**Kick-off memo: belt-worn hip walking aid**

Our rehabilitation dealers want a walking aid for people who can stand and walk but tire because they struggle to bring the thigh forward. Many are older or recovering from a stroke. It is worn on a belt round the waist and helps to swing each thigh forward at the hip. It carries none of the wearer's weight.

What it must do:

- Give a peak of 3 N m at each hip at its strongest setting. The wearer must be able to turn this down to 2 N m or less.
- Need no charging. Many users can't manage a charging routine.
- Leave the thigh alone when the wearer sits: no push beyond 50° of hip flexion.
- Let the hip move from 25° of extension to 95° of flexion, and allow side steps and crossed legs.
- Fit waists of 860 to 980 mm in this first size, and thighs of 350 to 500 mm round. Leg length needs at least 60 mm of adjustment. Wearers adjust it by hand; a fitter may use tools.
- Work on one leg alone for people with one weak side.
- Weigh 1.0 kg for both legs.
- Stand out no more than 50 mm from the belt's outer face, so that armchairs remain usable.
- Keep the standard 12 mm test finger out of the mechanism.
- Last three years at 5,000 steps a day, with sweat, lint and light rain. The belt must be washable by hand.

We plan 5,000 a year, each for two legs. This is a middle-priced product: cost matters, but not at the expense of comfort or safety. Processes and suppliers are open.

**Design reasoning**

**What three newton metres asks of the body**

The thigh cuff sits about 0.35 m below the hip, so 3 N m is a pull of about 9 N. The belt must take the same torque. With holding points about 180 mm apart, front and rear, 3.3 N m gives 18 N up at one and down at the other. These loads are small. Repetition is the harder case: 2,500 strides a day per leg is 2.7 million in three years.

**Where the energy comes from**

With nothing to charge, the stance leg must supply the energy. A spring is loaded while the thigh moves back, and returns the energy as it swings forward.

A torsion spring at the hip is the simplest form. Set to give 2 N m at 25° of extension and nothing beyond 50° of flexion, it has a rate of 2 / 1.31 rad = 1.53 N m/rad. Winding it up to 3 N m needs 1.96 rad, so it would push until 87° of flexion. That breaks the sitting rule.

A cam separates strength from timing. Its track rises 10 mm between 30° of flexion and 30° of extension, and is round beyond 30° of flexion. Preload then changes the torque but not the angle at which it starts.

**Cam, follower and spring**

The even part of the track rises 13.5 mm per radian. The spring has 2.7 mm wire, 19 mm outside diameter and ten active coils, for 12.5 N/mm. Preload runs from 2.3 to 11.3 mm. Peak torque comes at 8.2 mm of lift:

- weakest: 12.5 × (2.3 + 8.2) × 0.0135 = 1.8 N m
- strongest: 12.5 × (11.3 + 8.2) × 0.0135 = 3.3 N m

The largest spring force is 12.5 × 21.3 = 266 N. With a curvature factor of 1.25 the wire sees 1.25 × 8 × 266 × 16.3 / (π × 2.7³) = 700 MPa, so the spring is shot-peened and preset.

A sealed 624 ball bearing rolls on the cam in an acetal guide. The cam is hardened sintered steel, 5 mm thick. It is flat, so one part serves both hips when turned over.

**A thin pod with the cam between its bearings**

The 50 mm limit decides the stack. The cam lies midway between two F688 bearings whose ball rows are 11 mm apart. Each row takes half the cam force, 133 N. The cuff pulls about 95 mm inboard of the bearings, which adds 9 × 95 / 11 = 78 N. The total is 211 N, against a static rating of about 600 N.

The spring lies along the pod's tail at the cam's level. From the belt's face outward come 8 mm of stand-off, 1.5 mm of hanger, 1.5 mm pads and a pod of 31.8 mm: 43 mm in all.

The chassis is moulded PA6-GF30. Its end wall takes the spring's thrust round a closed hole, so the loaded adjuster stays in when the cover is off. The adjuster is M8 × 1 left-hand, so clockwise adds help. With friction of 0.15 it needs about 0.4 N m at the greatest force, easy on a 27 mm knob.

**Reaching the thigh without levering on the hip**

A stiff bar down the side of the leg is the obvious link. But a 20 N sideways push at 360 mm puts 7.2 N m on the bearings, or 650 N a row, which exceeds their rating.

Instead, a short arm ends in a socket that points forward, and a bent 6 mm rod turns freely in it. The rod passes in front of the thigh to the cuff. A side step or a crossed leg turns the rod and levers on nothing. At full length the 9 N pull acts 333 mm from the socket. The rod is 6 × 1 mm tube, to save weight, and bends at 3.0 N m / 17.0 mm³ = 176 MPa. That is low for quenched and tempered 42CrMo4. Two polymer bushes carry it: 3.0 N m over their 10 mm spacing is 300 N, or 5 MPa on 6 × 10 mm.

The arm is die-cast A380, 12 × 4 mm. Its shank sees 3.3 N m / 96 mm³ = 34 MPa in its own plane, and up to 9 N × 95 mm / 32 mm³ = 27 MPa across it.

**Length, cuff and tilt**

The rod slides 70 mm in a moulded sleeve. One turn of a fluted collar frees a four-jaw collet. A pin below lets the thigh plate tilt 20° either way from the middle, so it follows the thigh. The strap folds back on itself with a hook tab, which covers many thigh sizes without a buckle.

**Holding on to a soft belt**

Sewing the pods to the belt would be cheaper, but then nobody could wash it or wear one side. So each pod hangs on a 1.5 mm aluminium hanger with a clip at each end. An acetal key passes through the clip and a pocket in the belt strap. With both keys drawn up, the hip unit comes off.

At each clip the strap has three pockets, 20 mm apart, which bring the pivot onto the hip. Three sets of screw holes, 13° apart, let a fitter match the cam to the slope of the belt. Polypropylene stiffeners spread the clip loads.

**Keeping fingers and lint out**

The arm needs a long slot in the pod. It is 5 mm high, between a low sill on the chassis and a lip under the cover's edge. Inside, a 1 mm shroud lies between arm and cam and reaches to within 0.6 mm of the hub. Polyurethane bumpers stop the arm at 32° of extension and 110° of flexion.

**Making 5,000 a year**

Most hard parts are needed 10,000 times a year, enough to pay for moulds, casting dies and a sintering die. Draft, even walls and cored holes follow from that. Castings and mouldings are machined mainly at fits and threads, such as the bearing bore, the bush seats and the collar's thread. The pivot shaft, the adjuster and the rods' plugs are turned. Soft layers are cut on steel-rule dies. Rods are tube, ground to run in the bushes and then bent. A plug is glued into each end and tapped.

Bearings, socket bushes, inserts, standard screws, pins, wave springs, buckle and tapes are bought. There are no cables or hoses.

**Assembly and service**

1. Sew the belt and tack on the straps.
2. Press bearings and bushes into the arm and screw on the cam.
3. Fit inserts, bumpers and shaft to the chassis.
4. Lay in the adjuster, backed right off, then the spring and guide. Hold the guide back while the arm goes on.
5. Slide in the shroud. Fit bridge, knob and cover.
6. Bolt the pod to its hanger and key it to the belt.
7. Push the rod into its socket, drive in its spring pin, and fit the cuff.

The cover comes off with four screws from behind, once the hip unit is off the belt. At the 22° belt setting all four can be reached with the pod on its hanger, one of them through a hole in it. A broken clip is freed by knocking out its pin.

**Check against the brief**

- **Peak help of 3 N m:** not shown yet. With 8 mm of adjuster travel the cam would give 3.1 N m, and guide friction would leave 2.9 N m. So the travel is 9 mm: the cam gives 3.3 N m, and 3.3 × 2.9 / 3.1 = 3.1 N m is left. That is only 3% over, on an estimated friction. The friction and the spring's rate must be measured before the travel is fixed. If less than 3 N m is left, the adjuster needs more travel, and the spring's stress must be worked out again.
- **Down to 2 N m:** met, 1.8 N m.
- **No charging:** met.
- **No push beyond 50°:** met; the lift ends at 30°.
- **Hip movement:** met at the hinge, with 32° of extension to 110° of flexion. Halfway between two belt-slope settings the range shifts by 6.5°, which can leave 32 − 6.5 = 25.5° of extension. A stop at 30° would leave 23.5°. In the last 2° the cam is round and gives no help. Side steps, crossed legs and the rod's room in front of the belly when the thigh is raised high are to be tried on wearers.
- **Waist:** met, about 835 to 1,005 mm.
- **Thigh:** met, about 330 to 520 mm.
- **Length:** met, 70 mm.
- **Adjustment by hand:** met. Only the belt-slope setting needs a tool.
- **One-sided wear:** met.
- **Mass of 1.0 kg:** too close to call, as the estimate is only just under. With solid rods it would be 1.05 kg. Tube with plugged ends takes about 60 g off the pair: 1.05 − 0.06 = 0.99 kg, still to be weighed. If a set comes out heavier than 1.0 kg, the hangers or the belt's layers must be made lighter.
- **Stand-out:** met, 43 mm.
- **Test finger:** to be tested. A slot of 8 mm would stop the 12 mm finger, but a small child's finger could go in. At 5 mm the slot is too narrow for the 5.6 mm probe that stands for such a finger. The narrower tip of the 12 mm finger may still enter a little way beside the arm. With 0.5 mm left on each side, it must be tried whether a pressed cover rubs on the arm. Both probes must be tried before release, since a child could be hurt.
- **Three years' life:** to be tested, above all the spring, cam track and guide. The test must include sweat and lint: spring and cam are only blackened and greased, and lint can get in beside the arm. If they rust, they need a better coating.
- **Rain and washing:** the belt washes without its hip units. The pod sheds light rain but is not watertight; to be tested.
- **Cost:** not costed. Chassis, arm, hanger and ribbed panel are handed, which adds tools.

One trade-off remains. Height depends on where the belt sits, as there is no separate setting. And one clash stays open: in the innermost pockets, front and rear, the clips' upper eyes press into the ribbed panel, so the soft belt would have to give by about 1.5 mm. The panel must be cut back there before release.

design.py (build123d, millimetres) builds the pieces and their assembly, and ends with product, the parts list, where each made piece names the folder of its shop programs. Its other words: bodies: what moves as one, the first standing still; joins: how the copies of a body hold; joints: a tree, each at 0 in the pose drawn; stops: copies that meet at the end of a range; couples: gears, screws, belts and cables; followers: pushed along until they touch; springs: their two ends; order: each copy with the way it comes from, and how far; show: about six seconds of the product at work; stands: false if it is held, hung or bolted down; in_place: wound, tied or threaded where it sits; yearly: how many are made in a year; spec: the ratings, loads, sizes and flows of such a product; drives: what moves each axis; tools: tool points with their payload. Part 1 of 3:

FILE: design.py
"""Belt-worn walking aid. On each hip a cam loads a spring in stance, and the spring swings the thigh forward."""

from functools import cache
from itertools import pairwise
from math import asin, atan2, copysign, cos, degrees, dist, radians, sin, tan, tau

from build123d import *


# ---- Pose, left and right
HIP_HEIGHT = 382.1
FLEXION = (-8, 25.5)
EXTENSION = (4, -4)  # of the sleeve, from the middle of its travel
CUFF_TILT = (19, 15)  # between sleeve and thigh plate

# ---- Ranges
HIP_RANGE = (-32, 110)
SWIVEL_RANGE = ((-77.5, 245.5), (-35, 255.5))  # inward, outward: the rod turns freely until its cuff meets the other link or the belt
SLIDE_TRAVEL = 70
TILT_RANGE = (1, 41)
PRELOAD_TRAVEL = 9
COLLAR_SLACK = 360  # one turn frees the length

DRAFT, CAST_DRAFT, ROOT_R, LEAD_IN = 0.6, 2, 0.6, 0.4

# ---- Belt: x to the rear, y across, z along the trunk. The smaller of two sizes: 835 to 1005 round inside, drawn at 907
BELT_SLOPE = 22
BELT_CENTRE = (-9.5, 61.5)  # from the hip axis
BELT_DEPTH, BELT_WIDTH, BELT_CORNER = 216, 330, 80  # over the shell
BELT_HEIGHT, BELT_END_ROUND, BELT_GAP = 70, 16, 76  # the gap closes on a slim wearer
SHELL_T, STIFFENER_T, PAD_T, LINING_T = 1, 1, 5, 0.5
LAYER_INSET = 2  # of the layers inside the binding
BINDING_T, BINDING_WIDTH, BINDING_ROUND = 0.8, 8, 3.4
STIFFENER_HEIGHT, STIFFENER_ANGLE, STIFFENER_ROUND = 50, 70, 2.5
PANEL_ENDS, PANEL_HEIGHT, PANEL_T, PANEL_BORDER = (-84, 74), 53, 1.2, (3.5, 0.8)  # the border's width and height
RIB_FIRST, RIB_PITCH, RIB_COUNT, RIB_R, RIB_HEIGHT = -85.5, 4.5, 36, 1.8, 0.7
WEB_WIDTH, WEB_T = 30, 1.2
SEAM_GAP = 0.05  # between two plies of one strap
FRONT_STRAP_Z, BACK_STRAP_Z = -12, 5
STRAP_TAIL = (81, 8)  # the tail leaves the corner, and runs on; lets the waist out by 100
POCKET_PITCH, POCKETS, POCKET_BEND = 20, 3, 1.3  # bar tacks part each strap into pockets; the choice of pocket puts the pivot on the hip
CLIP_ANGLE = {-1: 54, 1: 45.5}  # round the belt's front and rear corner
CLIP_LENGTH, CLIP_BAR_PITCH, CLIP_MIDDLE_BAR, CLIP_LUG_R = 43, 9, 3, 3.5
EYE_BACK, EYE_WALL, EYE_SIDE, STRAP_ROOM = 0.4, 1.5, 2, 1.3  # the clip's two eyes, above and below the strap
KEY_HEAD, KEY_BLOCK, KEY_WALL = 9, (14, 7, 3), 2
KEY_WIDTH, KEY_T, KEY_PLAY, KEY_SLIT, KEY_BARB = 11, 3, 0.2, (3, 28), (6, 0.8)  # bears 170 N outward; 5 N on each tip frees it
HANGER_PIN, KNUCKLE_BORE = (3, 40), 3.5  # ISO 8751 coiled pin
FRAME_T, FRAME_ROUND, BAR_WIDTH, BAR_R, SLOT_WIDTH = 3.2, 1.3, 4, 2.1, 5
BUCKLE_BAR, BUCKLE_HEIGHT, BUCKLE_T = 31, 39, 11  # side-release buckle for 30 mm webbing
CORNER_X, CORNER_Y = BELT_DEPTH / 2 - BELT_CORNER, BELT_WIDTH / 2 - BELT_CORNER
BELT_T = SHELL_T + STIFFENER_T + PAD_T + LINING_T
KEY_STAND = EYE_BACK + EYE_WALL
CLIP_STAND = KEY_STAND + KEY_T + STRAP_ROOM + FRAME_T / 2

# ---- Hanger, in the belt's frame: aluminium sheet, stiff enough to hold the pod square
HANGER_T, HANGER_STAND, HANGER_FLAT, HANGER_BEND, HANGER_CURL = 1.5, 8, (-52, 39), 35, 270
HANGER_TOP = [(-93, 3), (-78, -3), (-65, -14), (-52, -22), (-19, -28), (20, -19), (33, -11), (55, 6), (74, 18), (84, 20)]
HANGER_FOOT = [(-93, -27), (-81, -37), (-68, -57), (-58, -76), (-45, -91), (-16, -101), (8, -94), (30, -71), (46, -50), (60, -29), (72, -17), (84, -10)]
DRIVER_HOLE = 6  # to the upper cover screw
POD_SETTINGS, POD_STEP = 3, 13  # sets of screw holes, for a belt that slopes 22, 9 or -4 degrees
PAD_HEIGHT, M4_CLEAR = 1.5, 4.3  # of the pod's pads on the hanger
CUSHION_D, CUSHION_T, CUSHION_TOP, CUSHION_HOLE = 80, 5, 31, 9.5  # 336 between the two cushions
POD_Y = BELT_WIDTH / 2 + HANGER_STAND + HANGER_T + PAD_HEIGHT

# ---- Pod: x from the hip axis to the tail, y up, z outward from its back
RIM = [(-44, 0), (-40.7, 17), (-31.5, 31.5), (-17, 41), (0, 44), (15, 42.5), (30, 38), (54, 28.5), (71, 21.5), (84, 17), (98, 15.7), (119, 15.5)]  # tail's end
RIDGE = [(-25, 0), (-23, 10), (-17.5, 18.5), (-9, 23.5), (3, 25.5), (16, 25), (30, 22.5), (54, 16), (71, 10), (84, 6.5), (98, 4.5), (118.2, 4)]
RIM_Z, COVER_WALL, COVER_BLEND = 11, 2, 3
FLANK = [(11, 0), (14, 0.02), (18, 0.13), (24, 0.46), (32, 1)]  # height, and share of the way from rim to ridge
FLANK_INSIDE = [(10, 0), (13.8, 0.015), (17.5, 0.13), (23.1, 0.46), (31, 1)]
CROWN = [(-46, 19), (-17, 29), (0, 31.2), (20, 31.8), (50, 31.1), (80, 29.2), (122, 27.2)]
CROWN_R = 92
CRESCENT_X, CRESCENT = 20, [(25, 29.5, 27), (35, 54, 41)]  # height and half axes of the funnel round the oval
FLOOR, CHASSIS_WALL, SKIRT_GAP = 3, 2.2, 0.3
SLOT_Z, LIP_INSET = (3.7, 8.7), (0.4, 1.6)  # the arm's slot, from the chassis' sill to the cover's lip: too narrow for a 5.6 probe
AXIS_Z, BARREL = 13, 20  # spring's axis and channel
BARREL_X = (28, 56)
BARREL_FLARE = 0.2  # the bridge's draft, outward from the channel's full width
END_WALL_X, JOURNAL_HOLE = 112.3, 8.2
TAIL_X, TAIL_WALL, TAIL_TOP, TAIL_CORNER, TAIL_GUSSET = (80, 98), 3.1, 18, 2, 4  # the side walls rise and thicken to carry the end wall: 29 MPa at 266 N
TAIL_FLANK = [(15.5, 0.06), (17.5, 0.13), (23.1, 0.46), (24.5, 0.56)]  # follows the cover's inside
BRIDGE_SCREWS = [(x, y) for x in (33, 51) for y in (-15.2, 15.2)]
COVER_SCREWS = [(38, -24), (38, 24), (66, -15), (66, 15)]
TAPPING_D, PILOT_D, TAPPING_CLEAR, BOSS_D = 2.5, 2.05, 2.8, 5.6
PILLAR_D, PILLAR_BORE, PILLAR_SEAT, PILLAR_TOP, PILOT_DEPTH = 8.6, 5.5, 14.5, 16.5, 8.7
BRIDGE_T, BRIDGE_FLANGE, BRIDGE_TONGUE, BRIDGE_BOSS = 2.2, 38, 17, 12
PAD_CIRCLE, PAD_D, PAD_ANGLES = 60, 11, (40, 160, 280)
INSERT_KNURL, INSERT_HOLE, INSERT_LENGTH = 5.5, 5, 4  # M4 heat-set inserts: the knurl melts 0.25 a side into the hole's wall
POD_PILOT = (17, 13)  # the ring on which the pod turns from setting to setting
BUMPER_D, BUMPER_HEIGHT, BUMPER_REACH, BUMPER_PROUD = 8, 6, (30, 34.3), 1.5
CUP_D, CUP_BORE = 12, 7.7  # squeezes the bumper
SEAT_RIB_X, SEAT_RIB_T = (90, 110), 1.4

# ---- Shroud between the arm's slot and the cam: x points from the slot's middle through the hip axis
SHROUD_ANGLE, SHROUD_Z, SHROUD_T, SHROUD_GAP = 35, 9.1, 1, 0.5
SHROUD_R, SHROUD_WIDTH, SHROUD_BACK, SHROUD_CORNER = 41.4, 78, 11, 5
SHROUD_SCREWS = [(6, 34), (6, -34)]
SHROUD_RIBS, SHROUD_RIB_T = [(7.5, 17.8), (10, -20)], 1.6  # run from the screws toward the hub, and shut the slot's ends

# ---- Hip bearing, cam, guide and adjuster, all greased
PIVOT_BEARING, PIVOT_FLANGE = (8, 16, 5, 10.6), (18, 1.1)  # F688: bore, outside, width, inner ring; its flange
BEARING_ROWS, BALL_D = 11, 2  # one ball row on each side of the cam
WAVE_SPRING, WAVE_FREE = (8.3, 10.5, 1.1), 2.1  # as fitted; it takes up the 0.25 by which the stack may stray, at 15 to 25 N
ROLLER, ROLLER_PLAY = (4, 13, 5, 6.9), 0.2  # 624-2RS
ROLLER_AXLE, PIN_HEAD = (4, 16), 5.6
SHAFT_D, SHAFT_SHOULDER, SHAFT_COLLAR, SHAFT_FLATS = 7.98, 10.5, (14, 1.5), 7  # 8 f7: the inner rings slide on it
SHAFT_SHORT, FLOOR_TIGHT, BRIDGE_TIGHT = 0.2, 0.05, 0.02  # the foot ends short of the floor's back; both ends sit tight in their holes
M4_CORE, M4_DRILLED, M4_TAPPED = 3.3, 9.8, 8.5
LARGE_WASHER = (4.3, 12, 1)  # ISO 7093 M4
CAM_BASE, CAM_LIFT, CAM_T, CAM_PLAY = 18, 10, 5, 0.2
CAM_START, CAM_END, CAM_BLENDS, CAM_DWELL = 30, -30, (20, 15), 8  # flexion at which its rise begins and ends; blends at foot and nose
CAM_SCREW_R, CAM_SCREW_ANGLES, CAM_SCREW_HOLE = 14.5, (105, 225, 345), 3.3  # askew to the key flat: on a cam that lies the wrong way up, no hole meets its thread
SIDE_PLAY = 0.15
GUIDE_LENGTH, GUIDE_THROAT, FORK_GAP, CHEEK_T, CHEEK_R, AXLE_HOLE = 18, 8, 7, 3, 5.5, 3.95
SPRING_WIRE, SPRING_D, SPRING_COILS, SPRING_FREE, SPRING_FITTED = 2.7, 19, 10, 59, 49  # 12.5 N/mm, 700 MPa at most, shot-peened; the knob sets a peak of 1.8 to 3.3 N m at the hip, before friction
SPIGOT_D, SPIGOT_LENGTH = 13, 3
SEAT_T, NUT_POCKET, NUT_AF, NUT_T = 2.7, 6.5, 13, 6.8  # ISO 8673 nut M8 x 1
SCREW_D, SCREW_PITCH, SCREW_RELIEF, SCREW_FLANGE, SCREW_STUB = 8, 1, (6.6, 2), (13, 2), 16
SCREW_FLAT, SCREW_FLAT_LENGTH, SCREW_TAP = 2.75, 7, 7
THRUST_WASHER = (8.4, 16, 1.6)  # ISO 7089 M8
KNOB_D, KNOB_LENGTH, KNOB_WALL, KNOB_FLUTES, KNOB_GAP = 27, 13, 2.2, 14, 0.7
ROLLER_X = CAM_BASE + ROLLER[1] / 2
FLANGE_X = END_WALL_X - THRUST_WASHER[2]
SEAT_X = FLANGE_X - SCREW_FLANGE[1] - NUT_T - SEAT_T
LEAST_PRELOAD = ROLLER_X + GUIDE_LENGTH + SPRING_FREE - SEAT_X  # 2.3: with the knob backed right off the spring still holds the roller on the cam
KNOB_X = RIM[-1][0] + KNOB_GAP
BEARING_Z, BEARING_TOP = (AXIS_Z + way * (BEARING_ROWS + PIVOT_BEARING[2]) / 2 for way in (-1, 1))
WAVE_TOP = BEARING_TOP + WAVE_SPRING[2]
BRIDGE_Z = AXIS_Z + BARREL / 2
SHAFT_TOP = BRIDGE_Z + BRIDGE_T

# ---- Arm: the socket points along -x, z = 0 is its middle plane
ARM_Z, ARM_T, ARM_WIDTH, ARM_ROUND, HUB_R = 6.2, 4, 12, 1.2, 18
ARM_OFFSET, ARM_LENGTH, ARM_CRANK = 12, 68, 35
SOCKET_ANGLE = 70  # forward of plumb, standing
SOCKET_D, SOCKET_LENGTH, SOCKET_NOSE, SOCKET_DEPTH, SOCKET_BORE = 13, 28, 1.4, 27, 6.4  # the bore's flat floor sets the rod's depth
HUB_NECK, HUB_SPIGOT, HUB_FLAT, HUB_RECESS, HUB_BORE = 35, 22, 10, 18.6, 15.99  # the bore is 16 M7
SOCKET_BUSH, SOCKET_BUSH_TIGHT, SOCKET_BUSH_SUNK = (6.07, 8, 10), 0.04, 0.5  # two polymer bushes for the ground tube, 6 D11 inside once pressed
SOCKET_PILOT, REAMER_ROOM = 7.8, 0.6  # drilled ahead of the reamer
KEEPER, KEEPER_NECK, KEEPER_HEAD = (2.5, 3.5), (3.5, 3), (5.5, 1.5)  # DIN 923 shoulder screw in the rod's end
SOCKET_PIN, SOCKET_PIN_CLEAR, KNOCK_OUT, SPOT_FACE = (2, 8), 0.3, 1.5, (4, 4.5)  # ISO 8752 spring pin; its spot face, across and from the axis
SOCKET_PIN_DEPTH = SOCKET_DEPTH - KEEPER_HEAD[1] - KEEPER_NECK[1] / 2
SOCKET_PIN_OFFSET = (KEEPER_NECK[0] + SOCKET_PIN[0]) / 2 + SOCKET_PIN_CLEAR
ELBOW = Vector(ARM_OFFSET, -ARM_LENGTH).rotate(Axis.Z, ARM_CRANK - 90)
MOUTH = ELBOW - Vector(SOCKET_LENGTH, 0)

# ---- Rod and sleeve: x to the rear, y inward, z up
ROD_D, ROD_BORE, ROD_BEND_R = 6, 4, 66  # tube, quenched and tempered, ground to h9
ROD_IN_SOCKET = SOCKET_DEPTH - KEEPER_HEAD[1] - KEEPER_NECK[1]
ROD_FIRST, ROD_CROSSING, ROD_INWARD, ROD_TO_COLLAR = 50, 66, 88, 103  # between corners
ROD_CROSSING_ANGLE, ROD_LOWER_ANGLE = 16.5, -13
KEEPER_PLUG, PISTON_PLUG = (2.5, 6), (3, 8)  # thread and length of the plugs in the rod's ends
SLEEVE_BORE, PISTON_PLAY = 8, 0.15
BUSH_BORE, BUSH_D, BUSH_SEAT, BUSH_LENGTH, BUSH_FLANGE = 6.05, 8.08, 11.4, 12, (10, 1.2)
JAW_BORE, JAW_GRIP, JAW_D, JAW_Z, JAW_CONE, JAW_SLIT = 5.92, 2.8, 9, (-5, -1.5), 15, 1.2  # the collet on the bush, as the tight collar closes it
PISTON_LENGTH, PISTON_CUP, PISTON_EDGE = 7, 3, 0.3
PISTON_FLAT, PISTON_NOTCH = 3.3, 3.6  # the gate's flat, from the axis, and the gap that it leaves in the cup's wall
COLLAR_D, COLLAR_LENGTH, COLLAR_NECK, COLLAR_FLUTES = 17.5, 19, (13, 3, 6), 8
COLLAR_PITCH, COLLAR_CORE, COLLAR_DRILLED, COLLAR_TAPPED = 1, 10.8, 12, 10.5  # M12 x 1
SLEEVE_TOP, SLEEVE_NOSE = -10, 0.7  # the tight collar has 1.5 of thread in hand
SLEEVE_D, SLEEVE_END, SLEEVE_PIN_Z = 12, -120, -109
FOOT_SIZE, FOOT_TOP, FOOT_PAD, FOOT_BEVEL = 12.6, (-74, -88), (1, -108, -88), 2.9
FOOT_SLOT, FOOT_DRAIN = 4.4, 6.3
PISTON_D = SLEEVE_BORE - PISTON_PLAY
PISTON_TOP = SLEEVE_TOP - BUSH_LENGTH - SLIDE_TRAVEL / 2
SLEEVE_FLOOR = PISTON_TOP - SLIDE_TRAVEL / 2 - PISTON_LENGTH

# ---- Thigh cuff, about its pin
PLATE_FACE, PLATE_WIDTH, PLATE_HEIGHT, STRAP_RISE = 6.6, 44, 35, 7
PLATE_LUG_R, PLATE_LUG_T, HINGE_PIN = 4.4, 4, (4, 12)
THIGH_STRAP_WIDTH, THIGH_TAIL_ANGLE, THIGH_TIP = 20, 180, 12  # the one tail fits thighs of 330 to 520 round
THIGH_SEWN_ANGLE = 62  # where the sewn end stops, under the strap
HOOK_T, HOOK_LENGTH = 1, 35
CUFF_FRONT, CUFF_REAR = (70, 58), (87, 56)  # centre and radius
THIGH_PAD_T, THIGH_PAD_WIDTH, THIGH_PAD_FLARE, THIGH_PAD_WIDE_FROM = 3, (24, 40), 22, (78, 56)  # wide from: outer, inner side
THIGH_PAD_END = (17, 24)  # its inner narrow end is left unsewn, and slips behind the plate as the strap is drawn in

DRILL_CONE = tan(radians(31))
BOTTOM = (Align.CENTER, Align.CENTER, Align.MIN)
TOP = (Align.CENTER, Align.CENTER, Align.MAX)


# ---- Helpers


def polar(radius, angle):
    return Vector(radius * cos(radians(angle)), radius * sin(radians(angle)))


def post(d, z0, z1, at=(0, 0), draft=DRAFT):
    """A boss or cored hole, d across at z0, that narrows toward z1."""
    height = abs(z1 - z0)
    return Solid.make_cone(d / 2, d / 2 - height * tan(radians(draft)), height, Plane((*tuple(at)[:2], z0), z_dir=(0, 0, z1 - z0)))


def turned(points):
    """The half section (radius, z) of a round piece."""
    return Face(Wire.make_polygon([(r, 0, z) for r, z in points]))


def drilled(d, z0, depth):
    """The half section of a blind hole that goes down from z0."""
    return turned([(0, z0), (d / 2, z0), (d / 2, z0 - depth), (0, z0 - depth - d / 2 * DRILL_CONE)])


def lead_in(d, z, at=(0, 0), size=LEAD_IN, way=1):
    """The countersink of a hole that opens at z, upward (1) or downward (-1)."""
    return post(d + 2 * size, z, z - way * (size + 0.5), at, 45)


def roots(part, z):
    """The edges at which walls and bosses rise from the floor at height z."""
    floor = part.faces().filter_by(Plane.XY).filter_by(lambda face: abs(face.center().Z - z) < 0.01).sort_by(SortBy.AREA)[-1]
    return [edge for wire in floor.inner_wires() for edge in wire.edges()]


def at_height(part, z):
    return part.edges().filter_by(Plane.XY).filter_by_position(Axis.Z, z - 0.01, z + 0.01)


def smooth(points, x):
    """The height at x of a fair curve through points that is level at its ends."""
    x = min(max(x, points[0][0]), points[-1][0])
    slopes = [0, *((c[1] - a[1]) / (c[0] - a[0]) for a, c in zip(points, points[2:])), 0]
    k = next(k for k, p in enumerate(points[1:]) if x <= p[0])
    (x0, y0), (x1, y1) = points[k : k + 2]
    t = (x - x0) / (x1 - x0)
    return y0 + (y1 - y0) * t * t * (3 - 2 * t) + (x1 - x0) * t * (1 - t) * (slopes[k] * (1 - t) - slopes[k + 1] * t)


def heading(angle):
    return Vector(cos(angle), sin(angle))


def left_of(angle):
    return Vector(-sin(angle), cos(angle))


def taut(posts):
    """A band drawn round posts (x, y, radius: + to the left, 0 at a plain end), as runs (start, heading, length, radius)."""
    heads = [atan2(b[1] - a[1], b[0] - a[0]) - asin((b[2] - a[2]) / dist(a[:2], b[:2])) for a, b in pairwise(posts)]
    runs = []
    for k, head in enumerate(heads):
        start, end = (Vector(x, y) - left_of(head) * r for x, y, r in posts[k : k + 2])
        if k:
            x, y, r = posts[k]
            turn = (head - heads[k - 1]) * copysign(1, r) % tau
            runs.append((Vector(x, y) - left_of(heads[k - 1]) * r, heads[k - 1], turn * abs(r), r))
        runs.append((start, head, (end - start).length, 0))
    return runs


def along(run, way, aside=0):
    """The point so far along a run, and so far to its left."""
    start, head, _, r = run
    if r:
        return start + left_of(head) * r + left_of(head + way / r) * (aside - r)
    return start + heading(head) * way + left_of(head) * aside


def band(runs, thickness, z=0):
    """The section of a band."""
    edges = []
    for aside in (-thickness / 2, thickness / 2):
        for run in runs:
            a, b, c = (along(run, run[2] * share, aside) + Vector(0, 0, z) for share in (0, 0.5, 1))
            edges.append(Edge.make_three_point_arc(a, b, c) if run[3] else Edge.make_line(a, c))
    for run, way in ((runs[0], 0), (runs[-1], runs[-1][2])):
        edges.append(Edge.make_line(*(along(run, way, aside) + Vector(0, 0, z) for aside in (-thickness / 2, thickness / 2))))
    return Face(Wire(edges))


def outline_of(runs, edges, thickness, step=5):
    """Upright sections along a band, from its lower to its upper edge; edges(point) gives their heights."""
    total = sum(run[2] for run in runs)
    count = round(total / step)
    sections = []
    for k in range(count + 1):
        way, index = k * (total + 1) / count - 0.5, 0
        while index < len(runs) - 1 and way > runs[index][2]:
            way, index = way - runs[index][2], index + 1
        low, high = edges(along(runs[index], way))
        a, b = (along(runs[index], way, aside) for aside in (-thickness, thickness))
        sections.append(Wire.make_polygon([(a.X, a.Y, low), (b.X, b.Y, low), (b.X, b.Y, high), (a.X, a.Y, high)]))
    return Solid.make_loft(sections)


def strap(runs, thickness, width):
    with BuildPart() as part:
        extrude(band(runs, thickness), width / 2, both=True)
    return part.part


def handed(left):
    with BuildPart() as part:
        add(mirror(left, Plane.XZ, mode=Mode.PRIVATE))
    return part.part


# ---- Belt


def corner(rear, side, offset, way=1):
    """A corner of the belt as a post, for a band so far off the shell."""
    return (rear * CORNER_X, side * CORNER_Y, way * (BELT_CORNER + offset))


def on_corner(rear, side, offset, angle, onward=0):
    """A point on a corner, angle from the belt's side, and onward along its tangent."""
    p = polar(BELT_CORNER + offset, angle) + polar(onward, angle + 90)
    return (rear * (CORNER_X + p.Y), side * (CORNER_Y + p.X))


def belt_runs(offset, gap):
    front = -BELT_DEPTH / 2 - offset
    return taut([(front, -gap / 2, 0), *(corner(rear, side, offset) for rear, side in ((-1, -1), (1, -1), (1, 1), (-1, 1))), (front, gap / 2, 0)])


def layer_runs(depth, thickness):
    return belt_runs(-depth - thickness / 2, BELT_GAP + 2 * LAYER_INSET)


def belt_band(runs, thickness, inset):
    """A band round the waist with rounded ends, inset from the belt's outline."""
    with BuildPart() as part:
        extrude(band(runs, thickness), BELT_HEIGHT / 2 - inset, both=True)
        ends = [e for e in part.edges().filter_by(Axis.X) if abs(e.center().Y) < CORNER_Y and e.center().X < 0]
        fillet(ends, BELT_END_ROUND - inset)
    return part.part


SHELL_RUNS = layer_runs(0, SHELL_T)
PAD_RUNS = layer_runs(SHELL_T + STIFFENER_T, PAD_T)
LINING_RUNS = layer_runs(BELT_T - LINING_T, LINING_T)


def make_belt_shell():
    return belt_band(SHELL_RUNS, SHELL_T, LAYER_INSET)


def make_belt_pad():
    return belt_band(PAD_RUNS, PAD_T, LAYER_INSET)


def make_belt_lining():
    return belt_band(LINING_RUNS, LINING_T, LAYER_INSET)


def make_binding():
    """Tape folded over the belt's whole edge."""
    thick = BELT_T + 2 * BINDING_T
    with BuildPart() as part:
        add(belt_band(belt_runs(-BELT_T / 2, BELT_GAP), thick, 0))
        sides = part.faces().sort_by(SortBy.AREA)[-18:]
        rim = [e for e in part.edges() if sum(any(e.is_same(own) for own in face.edges()) for face in sides) == 1]
        fillet(rim, BINDING_ROUND)
        add(belt_band(layer_runs(0, BELT_T), BELT_T, LAYER_INSET), mode=Mode.SUBTRACT)
        add(belt_band(belt_runs(-BELT_T / 2, BELT_GAP + 2 * BINDING_WIDTH), 2 * thick, BINDING_WIDTH), mode=Mode.SUBTRACT)
    return part.part


def side_runs(offset, angle, onward=3):
    return taut([(*on_corner(-1, -1, offset, angle, onward), 0), corner(-1, -1, offset), corner(1, -1, offset), (*on_corner(1, -1, offset, angle, onward), 0)])


STIFFENER_RUNS = side_runs(-SHELL_T - STIFFENER_T / 2, STIFFENER_ANGLE)


def make_stiffener():
    with BuildPart() as part:
        extrude(band(STIFFENER_RUNS, STIFFENER_T), STIFFENER_HEIGHT / 2, both=True)
        fillet(part.edges().sort_by(SortBy.LENGTH)[:4], STIFFENER_ROUND)
    return part.part


POCKET_ANGLE = degrees(POCKETS * POCKET_PITCH / 2 / BELT_CORNER)


def make_ribbed_panel():
    """The left one. Its ribs end in a plain border under the binding. Notched at both ends for the straps."""
    rise, border = PANEL_T + RIB_HEIGHT - RIB_R, PANEL_T + PANEL_BORDER[1]
    with BuildPart() as part:
        with BuildSketch(Plane.XY.offset(-PANEL_HEIGHT / 2)):
            RectangleRounded(BELT_DEPTH + 2 * PANEL_T, BELT_WIDTH + 2 * PANEL_T, BELT_CORNER + PANEL_T)
            for k in range(RIB_COUNT):
                way = RIB_FIRST + k * RIB_PITCH
                angle = degrees(max(abs(way) - CORNER_X, 0) / BELT_CORNER)
                with Locations(on_corner(copysign(1, way), -1, rise, angle) if angle else (way, -BELT_WIDTH / 2 - rise)):
                    Circle(RIB_R)
            RectangleRounded(BELT_DEPTH, BELT_WIDTH, BELT_CORNER, mode=Mode.SUBTRACT)
        extrude(amount=PANEL_HEIGHT)
        with BuildSketch(Plane.XY.offset(PANEL_HEIGHT / 2)):
            RectangleRounded(BELT_DEPTH + 2 * border, BELT_WIDTH + 2 * border, BELT_CORNER + border)
            RectangleRounded(BELT_DEPTH, BELT_WIDTH, BELT_CORNER, mode=Mode.SUBTRACT)
        extrude(amount=-PANEL_BORDER[0])
        with Locations((sum(PANEL_ENDS) / 2, -BELT_WIDTH / 2)):
            Box(PANEL_ENDS[1] - PANEL_ENDS[0], BELT_WIDTH, BELT_HEIGHT, mode=Mode.INTERSECT)
        for rear, z in ((-1, FRONT_STRAP_Z), (1, BACK_STRAP_Z)):
            x, _ = on_corner(rear, -1, 0, CLIP_ANGLE[rear] - POCKET_ANGLE, -4)
            with Locations((x + rear * BELT_CORNER / 2, 0, z + WEB_WIDTH / 2 + 1)):
                Box(BELT_CORNER, 2 * BELT_WIDTH, BELT_HEIGHT, align=TOP, mode=Mode.SUBTRACT)
    return part.part


def make_ribbed_panel_right():
    # The border lies on top and the notches open downward on both hips, so the panel is handed
    return handed(make_ribbed_panel())


def pocket(rear, side):
    """The posts of the pocket in use, from the belt's side onward: the strap rises from a bar tack, crosses the clip's key and falls to the next tack."""
    r, way = POCKET_BEND + WEB_T / 2, rear * side
    tack = degrees(POCKET_PITCH / 2 / BELT_CORNER)
    feet = [(*on_corner(rear, side, WEB_T / 2 + r + 0.02, CLIP_ANGLE[rear] + end * tack), way * r) for end in (-1, 1)]
    tops = [(*on_corner(rear, side, KEY_STAND + KEY_T - POCKET_BEND, CLIP_ANGLE[rear], end * (KEY_WIDTH / 2 - 0.6)), -way * r) for end in (-1, 1)]
    shell = corner(rear, side, WEB_T / 2, -way)
    return [(*on_corner(rear, side, WEB_T / 2, CLIP_ANGLE[rear] - POCKET_ANGLE, -2), 0), shell, feet[0], *tops, feet[1], shell]


TAIL_LAP = 1.5 * WEB_T + SEAM_GAP
BUCKLE_STAND = 2 * WEB_T + BAR_R
FRONT_STRAP_RUNS = taut([*pocket(-1, -1), (-BELT_DEPTH / 2 - BUCKLE_STAND, -BUCKLE_BAR, BAR_R + WEB_T / 2), corner(-1, -1, TAIL_LAP), (*on_corner(-1, -1, TAIL_LAP, STRAP_TAIL[0], -STRAP_TAIL[1]), 0)])
BACK_STRAP_RUNS = taut(pocket(1, 1) + [(x, y, -r) for x, y, r in pocket(1, -1)[::-1]])


def make_front_strap():
    return strap(FRONT_STRAP_RUNS, WEB_T, WEB_WIDTH)


def make_back_strap():
    return strap(BACK_STRAP_RUNS, WEB_T, WEB_WIDTH)


def slotted_frame(size, slots, slot_length, slot_width=SLOT_WIDTH):
    """A flat frame with round edges and slots along y, about z = 0."""
    with BuildPart() as part:
        with BuildSketch():
            RectangleRounded(*size, 5)
            with Locations(*[(x, 0) for x in slots]):
                RectangleRounded(slot_width, slot_length, 0.6, mode=Mode.SUBTRACT)
        extrude(amount=FRAME_T / 2, both=True)
        fillet(part.edges().filter_by(Plane.XY), FRAME_ROUND)
    return part.part


CLIP_WIDTH, CLIP_SLOT = 2 * CLIP_BAR_PITCH + BAR_WIDTH, WEB_WIDTH + 0.8
EYE_LENGTH = (CLIP_LENGTH - CLIP_SLOT) / 2


def clip_cores(side):
    """The way of the key through one eye, and of the hanger's pin through one lug, the pin's with a lead-in."""
    low, high = KEY_STAND - CLIP_STAND, -FRAME_T / 2 - 0.1
    inner = Plane((0, side * (CLIP_SLOT / 2 - 0.1), 0), x_dir=(1, 0, 0), z_dir=(0, side, 0))
    with BuildPart() as part:
        with BuildSketch(inner), Locations((0, -side * (low + high) / 2)):
            RectangleRounded(KEY_WIDTH + KEY_PLAY, high - low, 0.2)
        extrude(amount=CLIP_LENGTH, taper=-DRAFT)
        pin = inner.shift_origin(inner.origin + Vector(CLIP_BAR_PITCH, 0, 0))
        mouth, r = EYE_LENGTH + 0.1, HANGER_PIN[0] / 2
        revolve(pin * turned([(0, 0), (r, 0), (r, mouth - LEAD_IN), (r + LEAD_IN, mouth), (r + LEAD_IN, CLIP_LENGTH), (0, CLIP_LENGTH)]), Axis(pin.origin, pin.z_dir))
    return part.part


def make_clip():
    """A frame with an eye above and below the strap. The key through both eyes closes it round the strap, whose edges bear on the eyes.
    Its third bar is a steel pin through two lugs and the hanger's knuckle. It is alike at both ends, and so serves at all four corners."""
    slot_width = CLIP_BAR_PITCH - (BAR_WIDTH + CLIP_MIDDLE_BAR) / 2
    slot = (CLIP_MIDDLE_BAR + slot_width) / 2
    with BuildPart() as part:
        add(slotted_frame((CLIP_WIDTH, CLIP_LENGTH), (-slot, slot), CLIP_SLOT, slot_width))
        with BuildSketch(), Locations((slot, 0)):
            Rectangle(CLIP_WIDTH, CLIP_SLOT, align=(Align.MIN, Align.CENTER))
        extrude(amount=FRAME_T, both=True, mode=Mode.SUBTRACT)
        for side in (1, -1):
            middle = side * (CLIP_SLOT + EYE_LENGTH) / 2
            with BuildSketch(), Locations((CLIP_BAR_PITCH, middle)):
                Rectangle(3 * CLIP_LUG_R, EYE_LENGTH)
            ends = extrude(amount=2 * CLIP_LUG_R, both=True, taper=DRAFT, mode=Mode.PRIVATE)
            add(ends & Pos(CLIP_BAR_PITCH, middle) * Cylinder(CLIP_LUG_R, 2 * EYE_LENGTH, rotation=(90, 0, 0), mode=Mode.PRIVATE))
            with BuildSketch(), Locations((0, middle)):
                Rectangle(KEY_WIDTH + KEY_PLAY + 2 * EYE_SIDE, EYE_LENGTH)
            eye = extrude(amount=EYE_BACK - CLIP_STAND, taper=DRAFT, mode=Mode.PRIVATE)
            add(eye.fillet(1, eye.edges().group_by(Axis.Z)[0].filter_by(Axis.Y)))
            add(clip_cores(side), mode=Mode.SUBTRACT)
    return part.part


def make_clip_key():
    """Goes down through the clip's upper eye, the strap's pocket and the lower eye; x points up. Its barbs catch square under that eye, and carry no load.
    Pinched at the tips, it draws up until they catch under the upper eye, so that it isn't lost."""
    half, (slit, spring), (nose, barb) = KEY_WIDTH / 2, KEY_SLIT, KEY_BARB
    seat, catch, head_t = CLIP_LENGTH / 2, -CLIP_LENGTH / 2 - KEY_PLAY, CLIP_STAND - KEY_STAND + FRAME_T / 2
    block_width, block_length, block_t = KEY_BLOCK
    with BuildPart() as part:
        with BuildSketch():
            Polygon((seat + 1, 0), (seat + 1, half), (catch, half), (catch, half + barb), (catch - nose / 3, half + barb), (catch - nose, half - barb), (catch - nose, 0), align=None)
            mirror(about=Plane.XZ)
            SlotCenterPoint((catch, 0), (catch + spring - slit / 2, 0), slit, mode=Mode.SUBTRACT)
        extrude(amount=KEY_T, taper=2)
        with BuildSketch() as head, Locations((seat + KEY_HEAD / 2, 0)):
            Rectangle(KEY_HEAD, CLIP_WIDTH)
            fillet(head.vertices().group_by(Axis.X)[0], 1.5)
            fillet(head.vertices().group_by(Axis.X)[-1], 5)
        extrude(amount=head_t, taper=1)
        fillet(at_height(part, head_t), 0.6)
        with BuildSketch(Plane.XY.offset(head_t)), Locations((seat + KEY_HEAD / 2, 0)):
            RectangleRounded(block_length, block_width, 3)
        extrude(amount=block_t, taper=8)
        fillet(part.edges().group_by(Axis.Z)[-1], 1)
        for length, width, top in ((KEY_HEAD, CLIP_WIDTH, head_t), (block_length, block_width, head_t + block_t)):
            with BuildSketch(), Locations((seat + KEY_HEAD / 2, 0)):
                RectangleRounded(length - 2 * KEY_WALL, width - 2 * KEY_WALL, 1.2)
            extrude(amount=top - KEY_WALL, taper=1, mode=Mode.SUBTRACT)
    return part.part


def buckle_half(front):
    """A buckle's body from x = front to its webbing bar; z = 0 lies on the belt."""
    end = BUCKLE_BAR + BAR_R
    with BuildPart() as part:
        with Locations(((front + end) / 2, 0, BINDING_T + BUCKLE_T / 2)):
            Box(end - front, BUCKLE_HEIGHT, BUCKLE_T)
        chamfer(part.edges().filter_by(Axis.Y).group_by(Axis.X)[-1].sort_by(Axis.Z)[-1], 4)
        fillet(part.edges().filter_by(Axis.Y, reverse=True).filter_by(Plane.YZ, reverse=True), 1.5)
        with Locations((BUCKLE_BAR, 0, 0)):
            Box(2 * (BAR_R + SLOT_WIDTH), WEB_WIDTH + 1, 4 * BUCKLE_T, mode=Mode.SUBTRACT)
        with Locations((BUCKLE_BAR, 0, BUCKLE_STAND)):
            Cylinder(BAR_R, WEB_WIDTH + 2, rotation=(90, 0, 0))
    return part.part


BUCKLE_MOUTH = 16


def make_buckle_socket():
    with BuildPart() as part:
        add(buckle_half(-BUCKLE_MOUTH))
        with Locations((0, 0, BINDING_T + BUCKLE_T / 2)):
            Box(2 * BUCKLE_MOUTH + 8, BUCKLE_HEIGHT - 4, BUCKLE_T - 4, mode=Mode.SUBTRACT)
            with Locations((6, BUCKLE_HEIGHT / 2 + 3), (6, -BUCKLE_HEIGHT / 2 - 3)):
                Cylinder(9, 2 * BUCKLE_T, mode=Mode.SUBTRACT)
    return part.part


def make_buckle_tongue():
    prong = [(BUCKLE_MOUTH + 1, 17.3), (2.5, 17.3), (-1, 16), (-1, 19.3), (-8, 18.5), (-16, 14.5), (-16, 12.5), (BUCKLE_MOUTH + 1, 14.3)]
    with BuildPart() as part:
        add(buckle_half(BUCKLE_MOUTH))
        with BuildSketch(Plane.XY.offset(BINDING_T + BUCKLE_T / 2)):
            Polygon(*prong, align=None)
            mirror(about=Plane.XZ)
            with Locations((2, 0)):
                Rectangle(2 * BUCKLE_MOUTH, 5)
        extrude(amount=BUCKLE_T / 2 - 2.1, both=True)
    return part.part


# ---- Hanger

HANGER_Y = -BELT_WIDTH / 2 - HANGER_STAND - HANGER_T / 2
CURL_R = (KNUCKLE_BORE + HANGER_T) / 2
HANGER_PINS = [on_corner(rear, -1, CLIP_STAND, CLIP_ANGLE[rear], -CLIP_BAR_PITCH) for rear in (-1, 1)]
HANGER_SPAN = taut([(*HANGER_PINS[0], CURL_R), *((x, HANGER_Y + HANGER_BEND, HANGER_BEND) for x in HANGER_FLAT), (*HANGER_PINS[1], CURL_R)])


def knuckles():
    """The curls at the hanger's front and rear end."""
    first, last, turn = HANGER_SPAN[0], HANGER_SPAN[-1], radians(HANGER_CURL)
    return (Vector(HANGER_PINS[0]) - left_of(first[1] - turn) * CURL_R, first[1] - turn, turn * CURL_R, CURL_R), (along(last, last[2]), last[1], turn * CURL_R, CURL_R)


def on_hanger(at):
    """A point of the pod in the belt's frame."""
    return (Vector(at) - Vector(BELT_CENTRE)).rotate(Axis.Z, -BELT_SLOPE)


PADS = [polar(PAD_CIRCLE / 2, angle) for angle in PAD_ANGLES]
HANGER_HOLES = [*((M4_CLEAR, on_hanger(p.rotate(Axis.Z, n * POD_STEP))) for p in PADS for n in range(POD_SETTINGS)),
                (POD_PILOT[0] + 0.2, on_hanger((0, 0))), (DRIVER_HOLE, on_hanger(COVER_SCREWS[1]))]


def hanger_edges(point):
    return smooth(HANGER_FOOT, point.X), smooth(HANGER_TOP, point.X)


@cache
def make_hanger_left():
    """Each end is curled to a knuckle for its clip's pin."""
    with BuildPart() as part:
        extrude(band(HANGER_SPAN, HANGER_T), 2 * BELT_HEIGHT, both=True)
        add(outline_of(HANGER_SPAN, hanger_edges, HANGER_T, 4), mode=Mode.INTERSECT)
        for knuckle, z in zip(knuckles(), (FRONT_STRAP_Z, BACK_STRAP_Z)):
            extrude(band([knuckle], HANGER_T, z), WEB_WIDTH / 2, both=True)
        for d, p in HANGER_HOLES:
            with Locations((p.X, HANGER_Y, p.Y)):
                Cylinder(d / 2, 2 * HANGER_T, rotation=(90, 0, 0), mode=Mode.SUBTRACT)
    return part.part


def make_hanger_right():
    return handed(make_hanger_left())


CUSHION_SLOTS = [[polar(PAD_CIRCLE / 2, 120 * k + end * (POD_SETTINGS - 1) * POD_STEP / 2) for end in (-1, 1)] for k in range(3)]


def make_hip_cushion():
    """Its slots leave the pod's screws free at every setting."""
    with BuildPart() as part:
        with BuildSketch():
            Circle(CUSHION_D / 2)
            with Locations((-CUSHION_TOP - CUSHION_D / 2, 0)):
                Rectangle(CUSHION_D, CUSHION_D, mode=Mode.SUBTRACT)
            Circle(CUSHION_HOLE / 2, mode=Mode.SUBTRACT)
            for a, b in CUSHION_SLOTS:
                SlotCenterPoint((a + b) / 2, b, CUSHION_HOLE, mode=Mode.SUBTRACT)
        extrude(amount=CUSHION_T)
    return part.part


# ---- Pod


def teardrop(z, share=0, inset=0, tail=0):
    """The pod's outline at height z, a share of the way from rim to ridge, and inset from there; by so much more along the tail."""
    both_sides = lambda half: [Vector(p) for p in half[:0:-1]] + [Vector(x, -y) for x, y in half]
    rim = both_sides(RIM)
    knots = [sum((b - a).length for a, b in pairwise(rim[: k + 1])) for k in range(len(rim))]
    points = [a + (b - a) * share for a, b in zip(rim, both_sides(RIDGE))]
    inward = [Vector(-1, -1), *((c - a).normalized().rotate(Axis.Z, 90) for a, c in zip(points, points[2:])), Vector(-1, 1)]
    points = [p + way * (inset + tail * (p.X >= TAIL_X[1])) + Vector(0, 0, z) for p, way in zip(points, inward)]
    return Face(Wire([Edge.make_spline(points, parameters=knots), Edge.make_line(points[-1], points[0])]))


def crown(sunk):
    """The cover's top, a barrel about a line far below it."""
    axis_z = max(z for _, z in CROWN) - CROWN_R
    with BuildPart() as part:
        with BuildSketch(Plane.XZ):
            with BuildLine():
                back = Spline(*[(x, 2 * axis_z - z + sunk) for x, z in CROWN])
                Polyline(back @ 1, (CROWN[-1][0], axis_z), (CROWN[0][0], axis_z), back @ 0)
            make_face()
        revolve(axis=Axis((0, 0, axis_z), (1, 0, 0)))
    return part.part


def funnel_section(z, long, wide):
    with BuildSketch(Plane.XY.offset(z)) as section:
        with Locations((CRESCENT_X, 0)):
            Ellipse(long, wide)
            Rectangle(RIM[-1][0] + 8 - CRESCENT_X, 2 * wide, align=(Align.MIN, Align.CENTER))
    return section.sketch.face()


def dish(sunk):
    """The air over the crescent and the crown."""
    with BuildPart() as part:
        loft([funnel_section(z - sunk, long, wide) for z, long, wide in CRESCENT], ruled=True)
        add(crown(sunk), mode=Mode.SUBTRACT)
    return part.part


@cache
def cover_skin():
    with BuildPart() as part:
        loft([teardrop(z, share) for z, share in FLANK])
        add(dish(0), mode=Mode.SUBTRACT)
        fillet(part.edges().filter_by(lambda e: (e @ 0.5).Z > RIM_Z + 1 and (e @ 0.5).X < END_WALL_X), COVER_BLEND)
    return part.part


@cache
def cover_room():
    with BuildPart() as part:
        loft([teardrop(z, share, COVER_WALL) for z, share in FLANK_INSIDE])
        add(dish(COVER_WALL), mode=Mode.SUBTRACT)
        for at in COVER_SCREWS:
            add(post(BOSS_D + 0.2, FLANK[-1][0], PILLAR_TOP, at), mode=Mode.SUBTRACT)
            add(post(PILOT_D, PILLAR_TOP - 0.5, PILLAR_TOP + PILOT_DEPTH, at))
        # a rib keeps the spring seat down on its flat
        with BuildSketch(Plane.XY.offset(FLANK[-1][0])), Locations((sum(SEAT_RIB_X) / 2, 0)):
            Rectangle(SEAT_RIB_X[1] - SEAT_RIB_X[0], SEAT_RIB_T)
        extrude(amount=BRIDGE_Z + 0.2 - FLANK[-1][0], taper=DRAFT, mode=Mode.SUBTRACT)
    return part.part


def cover_notch():
    """The slot with which the cover's end goes over the preload screw."""
    r, reach = SCREW_D / 2 + 0.15, 12
    with BuildPart() as part:
        with BuildSketch(Plane.YZ.offset(END_WALL_X)), Locations((0, AXIS_Z)):
            Circle(r)
            Polygon((-r, 0), (r, 0), (r + 0.3, -reach), (-r - 0.3, -reach), align=None)
        extrude(amount=8)
    return part.part


def cover_lip():
    """Hangs from the middle of the cover's edge, and narrows the arm's slot."""
    outer, inner = LIP_INSET
    with BuildPart() as part:
        loft([teardrop(z, 0, outer) for z in (SLOT_Z[1], RIM_Z + 1)], ruled=True)
        loft([teardrop(z, 0, inner) for z in (SLOT_Z[1] - 1, RIM_Z + 2)], ruled=True, mode=Mode.SUBTRACT)
    return part.part


def make_cover():
    with BuildPart() as part:
        add(cover_skin())
        add(cover_room(), mode=Mode.SUBTRACT)
        add(cover_lip())
        add(cover_notch(), mode=Mode.SUBTRACT)
    return part.part


def by_arm(flexion, x, y):
    """A point of the pod beside the arm's shank, which runs along -y at x = ARM_OFFSET."""
    return Vector(x, y).rotate(Axis.Z, ARM_CRANK - SOCKET_ANGLE - flexion)


BUMPERS = [by_arm(end, ARM_OFFSET + way * (ARM_WIDTH + BUMPER_D) / 2, -reach) for end, way, reach in zip(HIP_RANGE, (1, -1), BUMPER_REACH)]


def by_shroud(at):
    """A point of the shroud in the pod's frame."""
    return Vector(at).rotate(Axis.Z, SHROUD_ANGLE)


def chassis_room(inset):
    """Rounded where the floor and the side walls meet the end wall."""
    with BuildPart() as part:
        loft([teardrop(z, 0, inset + CHASSIS_WALL - lean, TAIL_WALL - CHASSIS_WALL) for z, lean in ((FLOOR, 0), (2 * AXIS_Z, 0.3))], ruled=True)
        split(bisect_by=Plane((END_WALL_X, 0, AXIS_Z), z_dir=Vector(1, 0, 0).rotate(Axis.Y, DRAFT)), keep=Keep.BOTTOM)
        fillet(part.faces().sort_by(Axis.X)[-1].edges().filter_by(Plane.XY, reverse=True), TAIL_CORNER)
        fillet(at_height(part, FLOOR), ROOT_R)
    return part.part


def journal_hole():
    """Closed all round, so that the loaded adjuster stays in with the cover off."""
    return Plane.YZ.offset(END_WALL_X - 0.5) * post(JOURNAL_HOLE, 0, 40, (0, AXIS_Z), -1)

@cache
def make_chassis_left():
    inset = COVER_WALL + SKIRT_GAP
    rear, front = (ARM_OFFSET + way * (ARM_WIDTH / 2 + BUMPER_PROUD) for way in (1, -1))
    low, high = HIP_RANGE
    with BuildPart() as part:
        loft([teardrop(0, 0, inset), *(teardrop(z, share, inset + 0.15) for z, share in [(AXIS_Z, 0), *TAIL_FLANK])], ruled=True)
        add(chassis_room(inset), mode=Mode.SUBTRACT)
        # the side walls rise above the spring's axis toward the tail, and sweep up into the end wall that takes its thrust
        with BuildSketch(Plane.XZ) as air:
            Polygon((-60, AXIS_Z), (TAIL_X[0], AXIS_Z), (TAIL_X[1], TAIL_TOP), (END_WALL_X + 0.2, TAIL_TOP), (END_WALL_X + 0.4, 30), (-60, 30), align=None)
            fillet(air.vertices().sort_by_distance((END_WALL_X, TAIL_TOP))[0], TAIL_GUSSET)
            fillet(air.vertices().sort_by_distance((TAIL_X[0], AXIS_Z))[0], 20)
        extrude(amount=60, both=True, mode=Mode.SUBTRACT)
        add(journal_hole(), mode=Mode.SUBTRACT)
        # the bumpers' cups are one with the wall; the slot's ends open them, and stop the arm once a bumper is flat
        for at, end in zip(SHROUD_SCREWS, SHROUD_RIBS):
            with BuildSketch(Plane.XY.offset(FLOOR)):
                SlotCenterPoint(by_shroud(Vector(at) + Vector(end)) / 2, by_shroud(end), SHROUD_RIB_T)
            extrude(amount=SHROUD_Z - FLOOR, taper=DRAFT)
            add(post(BOSS_D + 1.2, FLOOR, SHROUD_Z, by_shroud(at)))
            add(post(PILOT_D, SHROUD_Z, FLOOR, by_shroud(at)), mode=Mode.SUBTRACT)
        for at in BUMPERS:
            add(post(CUP_D, FLOOR, SHROUD_Z, at))
            add(post(CUP_BORE, AXIS_Z + 1, FLOOR, at), mode=Mode.SUBTRACT)
            add([lead_in(CUP_BORE, SHROUD_Z, at), post(CUP_BORE + 2 * LEAD_IN, SHROUD_Z, AXIS_Z + 1, at, -DRAFT)], mode=Mode.SUBTRACT)
        with BuildSketch(Plane.XY.offset(AXIS_Z + 1)):
            Polygon(by_arm(low, rear, -20), (0, 0), by_arm(high, front, -20), by_arm(high, front, -60), (-70, 0), (-50, -60), by_arm(low, rear, -60), align=None)
        extrude(amount=SLOT_Z[0] - AXIS_Z - 1, taper=1, mode=Mode.SUBTRACT)  # leaves the wall's foot as a sill
        # the guide's channel and the bridge's bosses
        with BuildSketch(Plane.XY.offset(FLOOR)), Locations((sum(BARREL_X) / 2, 0)), GridLocations(0, BARREL + CHASSIS_WALL, 1, 2):
            Rectangle(BARREL_X[1] - BARREL_X[0], CHASSIS_WALL)
        extrude(amount=AXIS_Z - FLOOR, taper=DRAFT)
        for at in BRIDGE_SCREWS:
            add(post(BOSS_D + 1.2, FLOOR, AXIS_Z, at))
            add(post(PILOT_D, AXIS_Z, FLOOR, at), mode=Mode.SUBTRACT)
        for at in COVER_SCREWS:
            add(post(PILLAR_D, FLOOR, PILLAR_TOP, at))
            add(post(PILLAR_BORE, 0, PILLAR_SEAT, at), mode=Mode.SUBTRACT)
            add(post(TAPPING_CLEAR, PILLAR_TOP, PILLAR_SEAT, at), mode=Mode.SUBTRACT)
        fillet(roots(part, FLOOR), ROOT_R)
        # pads and pilot for the hanger
        for at in PADS:
            add(post(PAD_D, 0, -PAD_HEIGHT, at))
        with Locations(*PADS):
            Cylinder(INSERT_HOLE / 2, 2 * FLOOR, mode=Mode.SUBTRACT)
        pilot = post(POD_PILOT[0], 0, -PAD_HEIGHT - HANGER_T)
        add(pilot.chamfer(LEAD_IN, None, [pilot.edges().sort_by(Axis.Z)[0]]))
        add(post(POD_PILOT[1], -PAD_HEIGHT - HANGER_T, 0, draft=2), mode=Mode.SUBTRACT)
        # the shaft's foot is pressed in, and keyed by two flats
        with BuildSketch():
            Circle((SHAFT_D - FLOOR_TIGHT) / 2)
            Rectangle(SHAFT_FLATS, SHAFT_SHOULDER, mode=Mode.INTERSECT)
        extrude(amount=FLOOR, mode=Mode.SUBTRACT)
        add(lead_in(SHAFT_D, FLOOR), mode=Mode.SUBTRACT)
    return part.part


def make_chassis_right():
    return handed(make_chassis_left())


def make_shroud():
    """Roofs the arm's slot as far as the hub's neck, under the cam, and its rim laps into the cover. It also keeps the bumpers in their cups."""
    with BuildPart() as part:
        with BuildSketch():
            Circle(SHROUD_R)
            with Locations((SHROUD_BACK, 0)):
                RectangleRounded(2 * SHROUD_R, SHROUD_WIDTH, SHROUD_CORNER, align=(Align.MAX, Align.CENTER), mode=Mode.INTERSECT)
        extrude(amount=AXIS_Z - SHROUD_Z, taper=1)
        # the rim is open toward the tail, where the cam's lobe passes
        with BuildSketch(Plane.XY.offset(SHROUD_T)):
            Circle(SHROUD_R - SHROUD_T)
            Rectangle(2 * SHROUD_R, SHROUD_WIDTH - 2 * SHROUD_T, mode=Mode.INTERSECT)
            Rectangle(SHROUD_R, 2 * SHROUD_R, align=(Align.MIN, Align.CENTER))
        extrude(amount=AXIS_Z, taper=-1, mode=Mode.SUBTRACT)
        with BuildSketch():
            SlotCenterPoint((SHROUD_R / 2, 0), (0, 0), HUB_NECK + 2 * SHROUD_GAP)
            with Locations(*SHROUD_SCREWS):
                Circle(TAPPING_CLEAR / 2)
        extrude(amount=AXIS_Z, taper=-1, mode=Mode.SUBTRACT)
    return part.part


def hat(x0, x1, grow=0):
    """The barrel's upper half, or its outside."""
    half, high = BARREL / 2 + grow, BARREL / 2 + grow
    with BuildPart() as part:
        with BuildSketch(Plane.YZ.offset(x0)) as section:
            Polygon((-half - BARREL_FLARE, AXIS_Z), (half + BARREL_FLARE, AXIS_Z), (half, AXIS_Z + high), (-half, AXIS_Z + high), align=None)
            fillet(section.vertices().group_by(Axis.Y)[-1], 1.5 + grow)
        extrude(amount=x1 - x0)
    return part.part


@cache
def bridge_blank():
    top = BRIDGE_Z + BRIDGE_T
    with BuildPart() as part:
        with BuildSketch(Plane.XY.offset(AXIS_Z)), Locations((sum(BARREL_X) / 2, 0)):
            RectangleRounded(BARREL_X[1] - BARREL_X[0], BRIDGE_FLANGE, 3)
        plan = extrude(amount=top - AXIS_Z, taper=DRAFT, mode=Mode.PRIVATE)
        add(split(plan, Plane.XY.offset(AXIS_Z + BRIDGE_T), Keep.BOTTOM, mode=Mode.PRIVATE))
        add(plan & hat(0, 2 * BARREL_X[1], BRIDGE_T))
        with BuildSketch(Plane.XY.offset(BRIDGE_Z)):
            SlotCenterPoint((BARREL_X[0] / 2 + 1, 0), (0, 0), BRIDGE_TONGUE)
        extrude(amount=BRIDGE_T)
        add(hat(0, 2 * BARREL_X[1]), mode=Mode.SUBTRACT)
        add(post(BRIDGE_BOSS, BRIDGE_Z, WAVE_TOP))
        fillet(roots(part, BRIDGE_Z) + at_height(part, AXIS_Z + BRIDGE_T).filter_by(Axis.X).sort_by(lambda e: abs(e.center().Y))[:2], ROOT_R)
        add([post(SHAFT_D - 0.3, WAVE_TOP, top), lead_in(SHAFT_D, WAVE_TOP, size=0.2, way=-1)], mode=Mode.SUBTRACT)
        for at in BRIDGE_SCREWS:
            add(post(TAPPING_CLEAR, AXIS_Z + BRIDGE_T, AXIS_Z, at), mode=Mode.SUBTRACT)
    return part.part


def make_bridge():
    """Closes the guide's channel, holds the pivot shaft's outer end in a reamed hole, and backs the wave spring."""
    with BuildPart() as part:
        add(bridge_blank())
        Cylinder((SHAFT_D - BRIDGE_TIGHT) / 2, SHAFT_TOP, align=BOTTOM, mode=Mode.SUBTRACT)
    return part.part


def m4_hole(z, way):
    """A blind tapped hole in an end face at z that looks up (1) or down (-1)."""
    with BuildPart() as part:
        revolve(drilled(M4_CORE, 0, M4_DRILLED), Axis.Z)
        Cylinder(2, M4_TAPPED, align=TOP)
    return Plane((0, 0, z), z_dir=(0, 0, way)) * part.part


def make_pivot_shaft():
    """The foot's screw clamps the floor between collar and washer, at 0.7 N m and 14 MPa; two flats keep it from turning.
    The inner bearing stands on the shoulder. The outer one floats, and a wave spring under the bridge takes the play out of both."""
    r, shoulder, collar, collar_top = SHAFT_D / 2, SHAFT_SHOULDER / 2, SHAFT_COLLAR[0] / 2, FLOOR + SHAFT_COLLAR[1]
    with BuildPart() as part:
        revolve(turned([(0, SHAFT_SHORT), (r - LEAD_IN, SHAFT_SHORT), (r, SHAFT_SHORT + LEAD_IN), (r, FLOOR), (collar, FLOOR), (collar, collar_top), (shoulder, collar_top),
                        (shoulder, BEARING_Z), (r, BEARING_Z), (r, SHAFT_TOP - LEAD_IN), (r - LEAD_IN, SHAFT_TOP), (0, SHAFT_TOP)]), Axis.Z)
        with PolarLocations(SHAFT_FLATS / 2, 2):
            Box(r, SHAFT_SHOULDER, FLOOR, align=(Align.MIN, Align.CENTER, Align.MIN), mode=Mode.SUBTRACT)
        add([m4_hole(SHAFT_TOP, 1), m4_hole(SHAFT_SHORT, -1)], mode=Mode.SUBTRACT)
    return part.part


def lift(flexion):
    """The follower's lift and its slope in mm a degree: even, with a blend at each end."""
    span, (foot, nose) = CAM_START - CAM_END, CAM_BLENDS
    rate = CAM_LIFT / (span - (foot + nose) / 2)
    angle = min(max(CAM_START - flexion, 0), span)
    if angle < foot:
        return rate * angle**2 / (2 * foot), rate * angle / foot
    if angle > span - nose:
        return CAM_LIFT - rate * (span - angle) ** 2 / (2 * nose), rate * (span - angle) / nose
    return rate * (angle - foot / 2), rate


def cam_point(flexion):
    """Where the roller touches the cam, in the arm's frame."""
    rise, slope = lift(flexion)
    angle = flexion + SOCKET_ANGLE - 90
    return polar(ROLLER_X + rise, angle) - polar(ROLLER[1] / 2, angle + degrees(atan2(degrees(slope), ROLLER_X + rise)))


def hub_spigot(play=0):
    with BuildSketch() as section:
        Circle((HUB_SPIGOT + play) / 2)
        with Locations((0, -HUB_FLAT - play / 2)):
            Rectangle(HUB_SPIGOT, HUB_SPIGOT, align=(Align.CENTER, Align.MAX), mode=Mode.SUBTRACT)
    return section.sketch


CAM_SCREWS = [polar(CAM_SCREW_R, angle) for angle in CAM_SCREW_ANGLES]


def cam_outline():
    foot, nose = (flexion + SOCKET_ANGLE - 90 for flexion in (CAM_START, CAM_END))
    tip_r = 3
    tip = polar(CAM_BASE + CAM_LIFT - tip_r, nose - CAM_DWELL)
    back = nose - CAM_DWELL - 90 + degrees(asin((CAM_BASE - tip_r) / tip.length))
    with BuildSketch() as section:
        with BuildLine():
            flank = Spline(*[cam_point(f) for f in range(CAM_END, CAM_START + 1, 3)], tangents=(polar(1, nose + 90), polar(1, foot + 90)))
            ThreePointArc(flank @ 1, polar(CAM_BASE, foot + 120), polar(CAM_BASE, back))
            Line(polar(CAM_BASE, back), tip + polar(tip_r, back))
            RadiusArc(tip + polar(tip_r, back), polar(CAM_BASE + CAM_LIFT, nose - CAM_DWELL), -tip_r)
            RadiusArc(polar(CAM_BASE + CAM_LIFT, nose - CAM_DWELL), flank @ 0, -CAM_BASE - CAM_LIFT)
        make_face()
    return section.sketch


def make_cam():
    """Flat, so that it serves the right side turned over; on either arm it takes its screws one way up only."""
    with BuildPart() as part:
        with BuildSketch():
            add(cam_outline())
            add(hub_spigot(CAM_PLAY), mode=Mode.SUBTRACT)
            with Locations(*CAM_SCREWS):
                Circle(CAM_SCREW_HOLE / 2, mode=Mode.SUBTRACT)
        extrude(amount=CAM_T / 2, both=True)
    return part.part
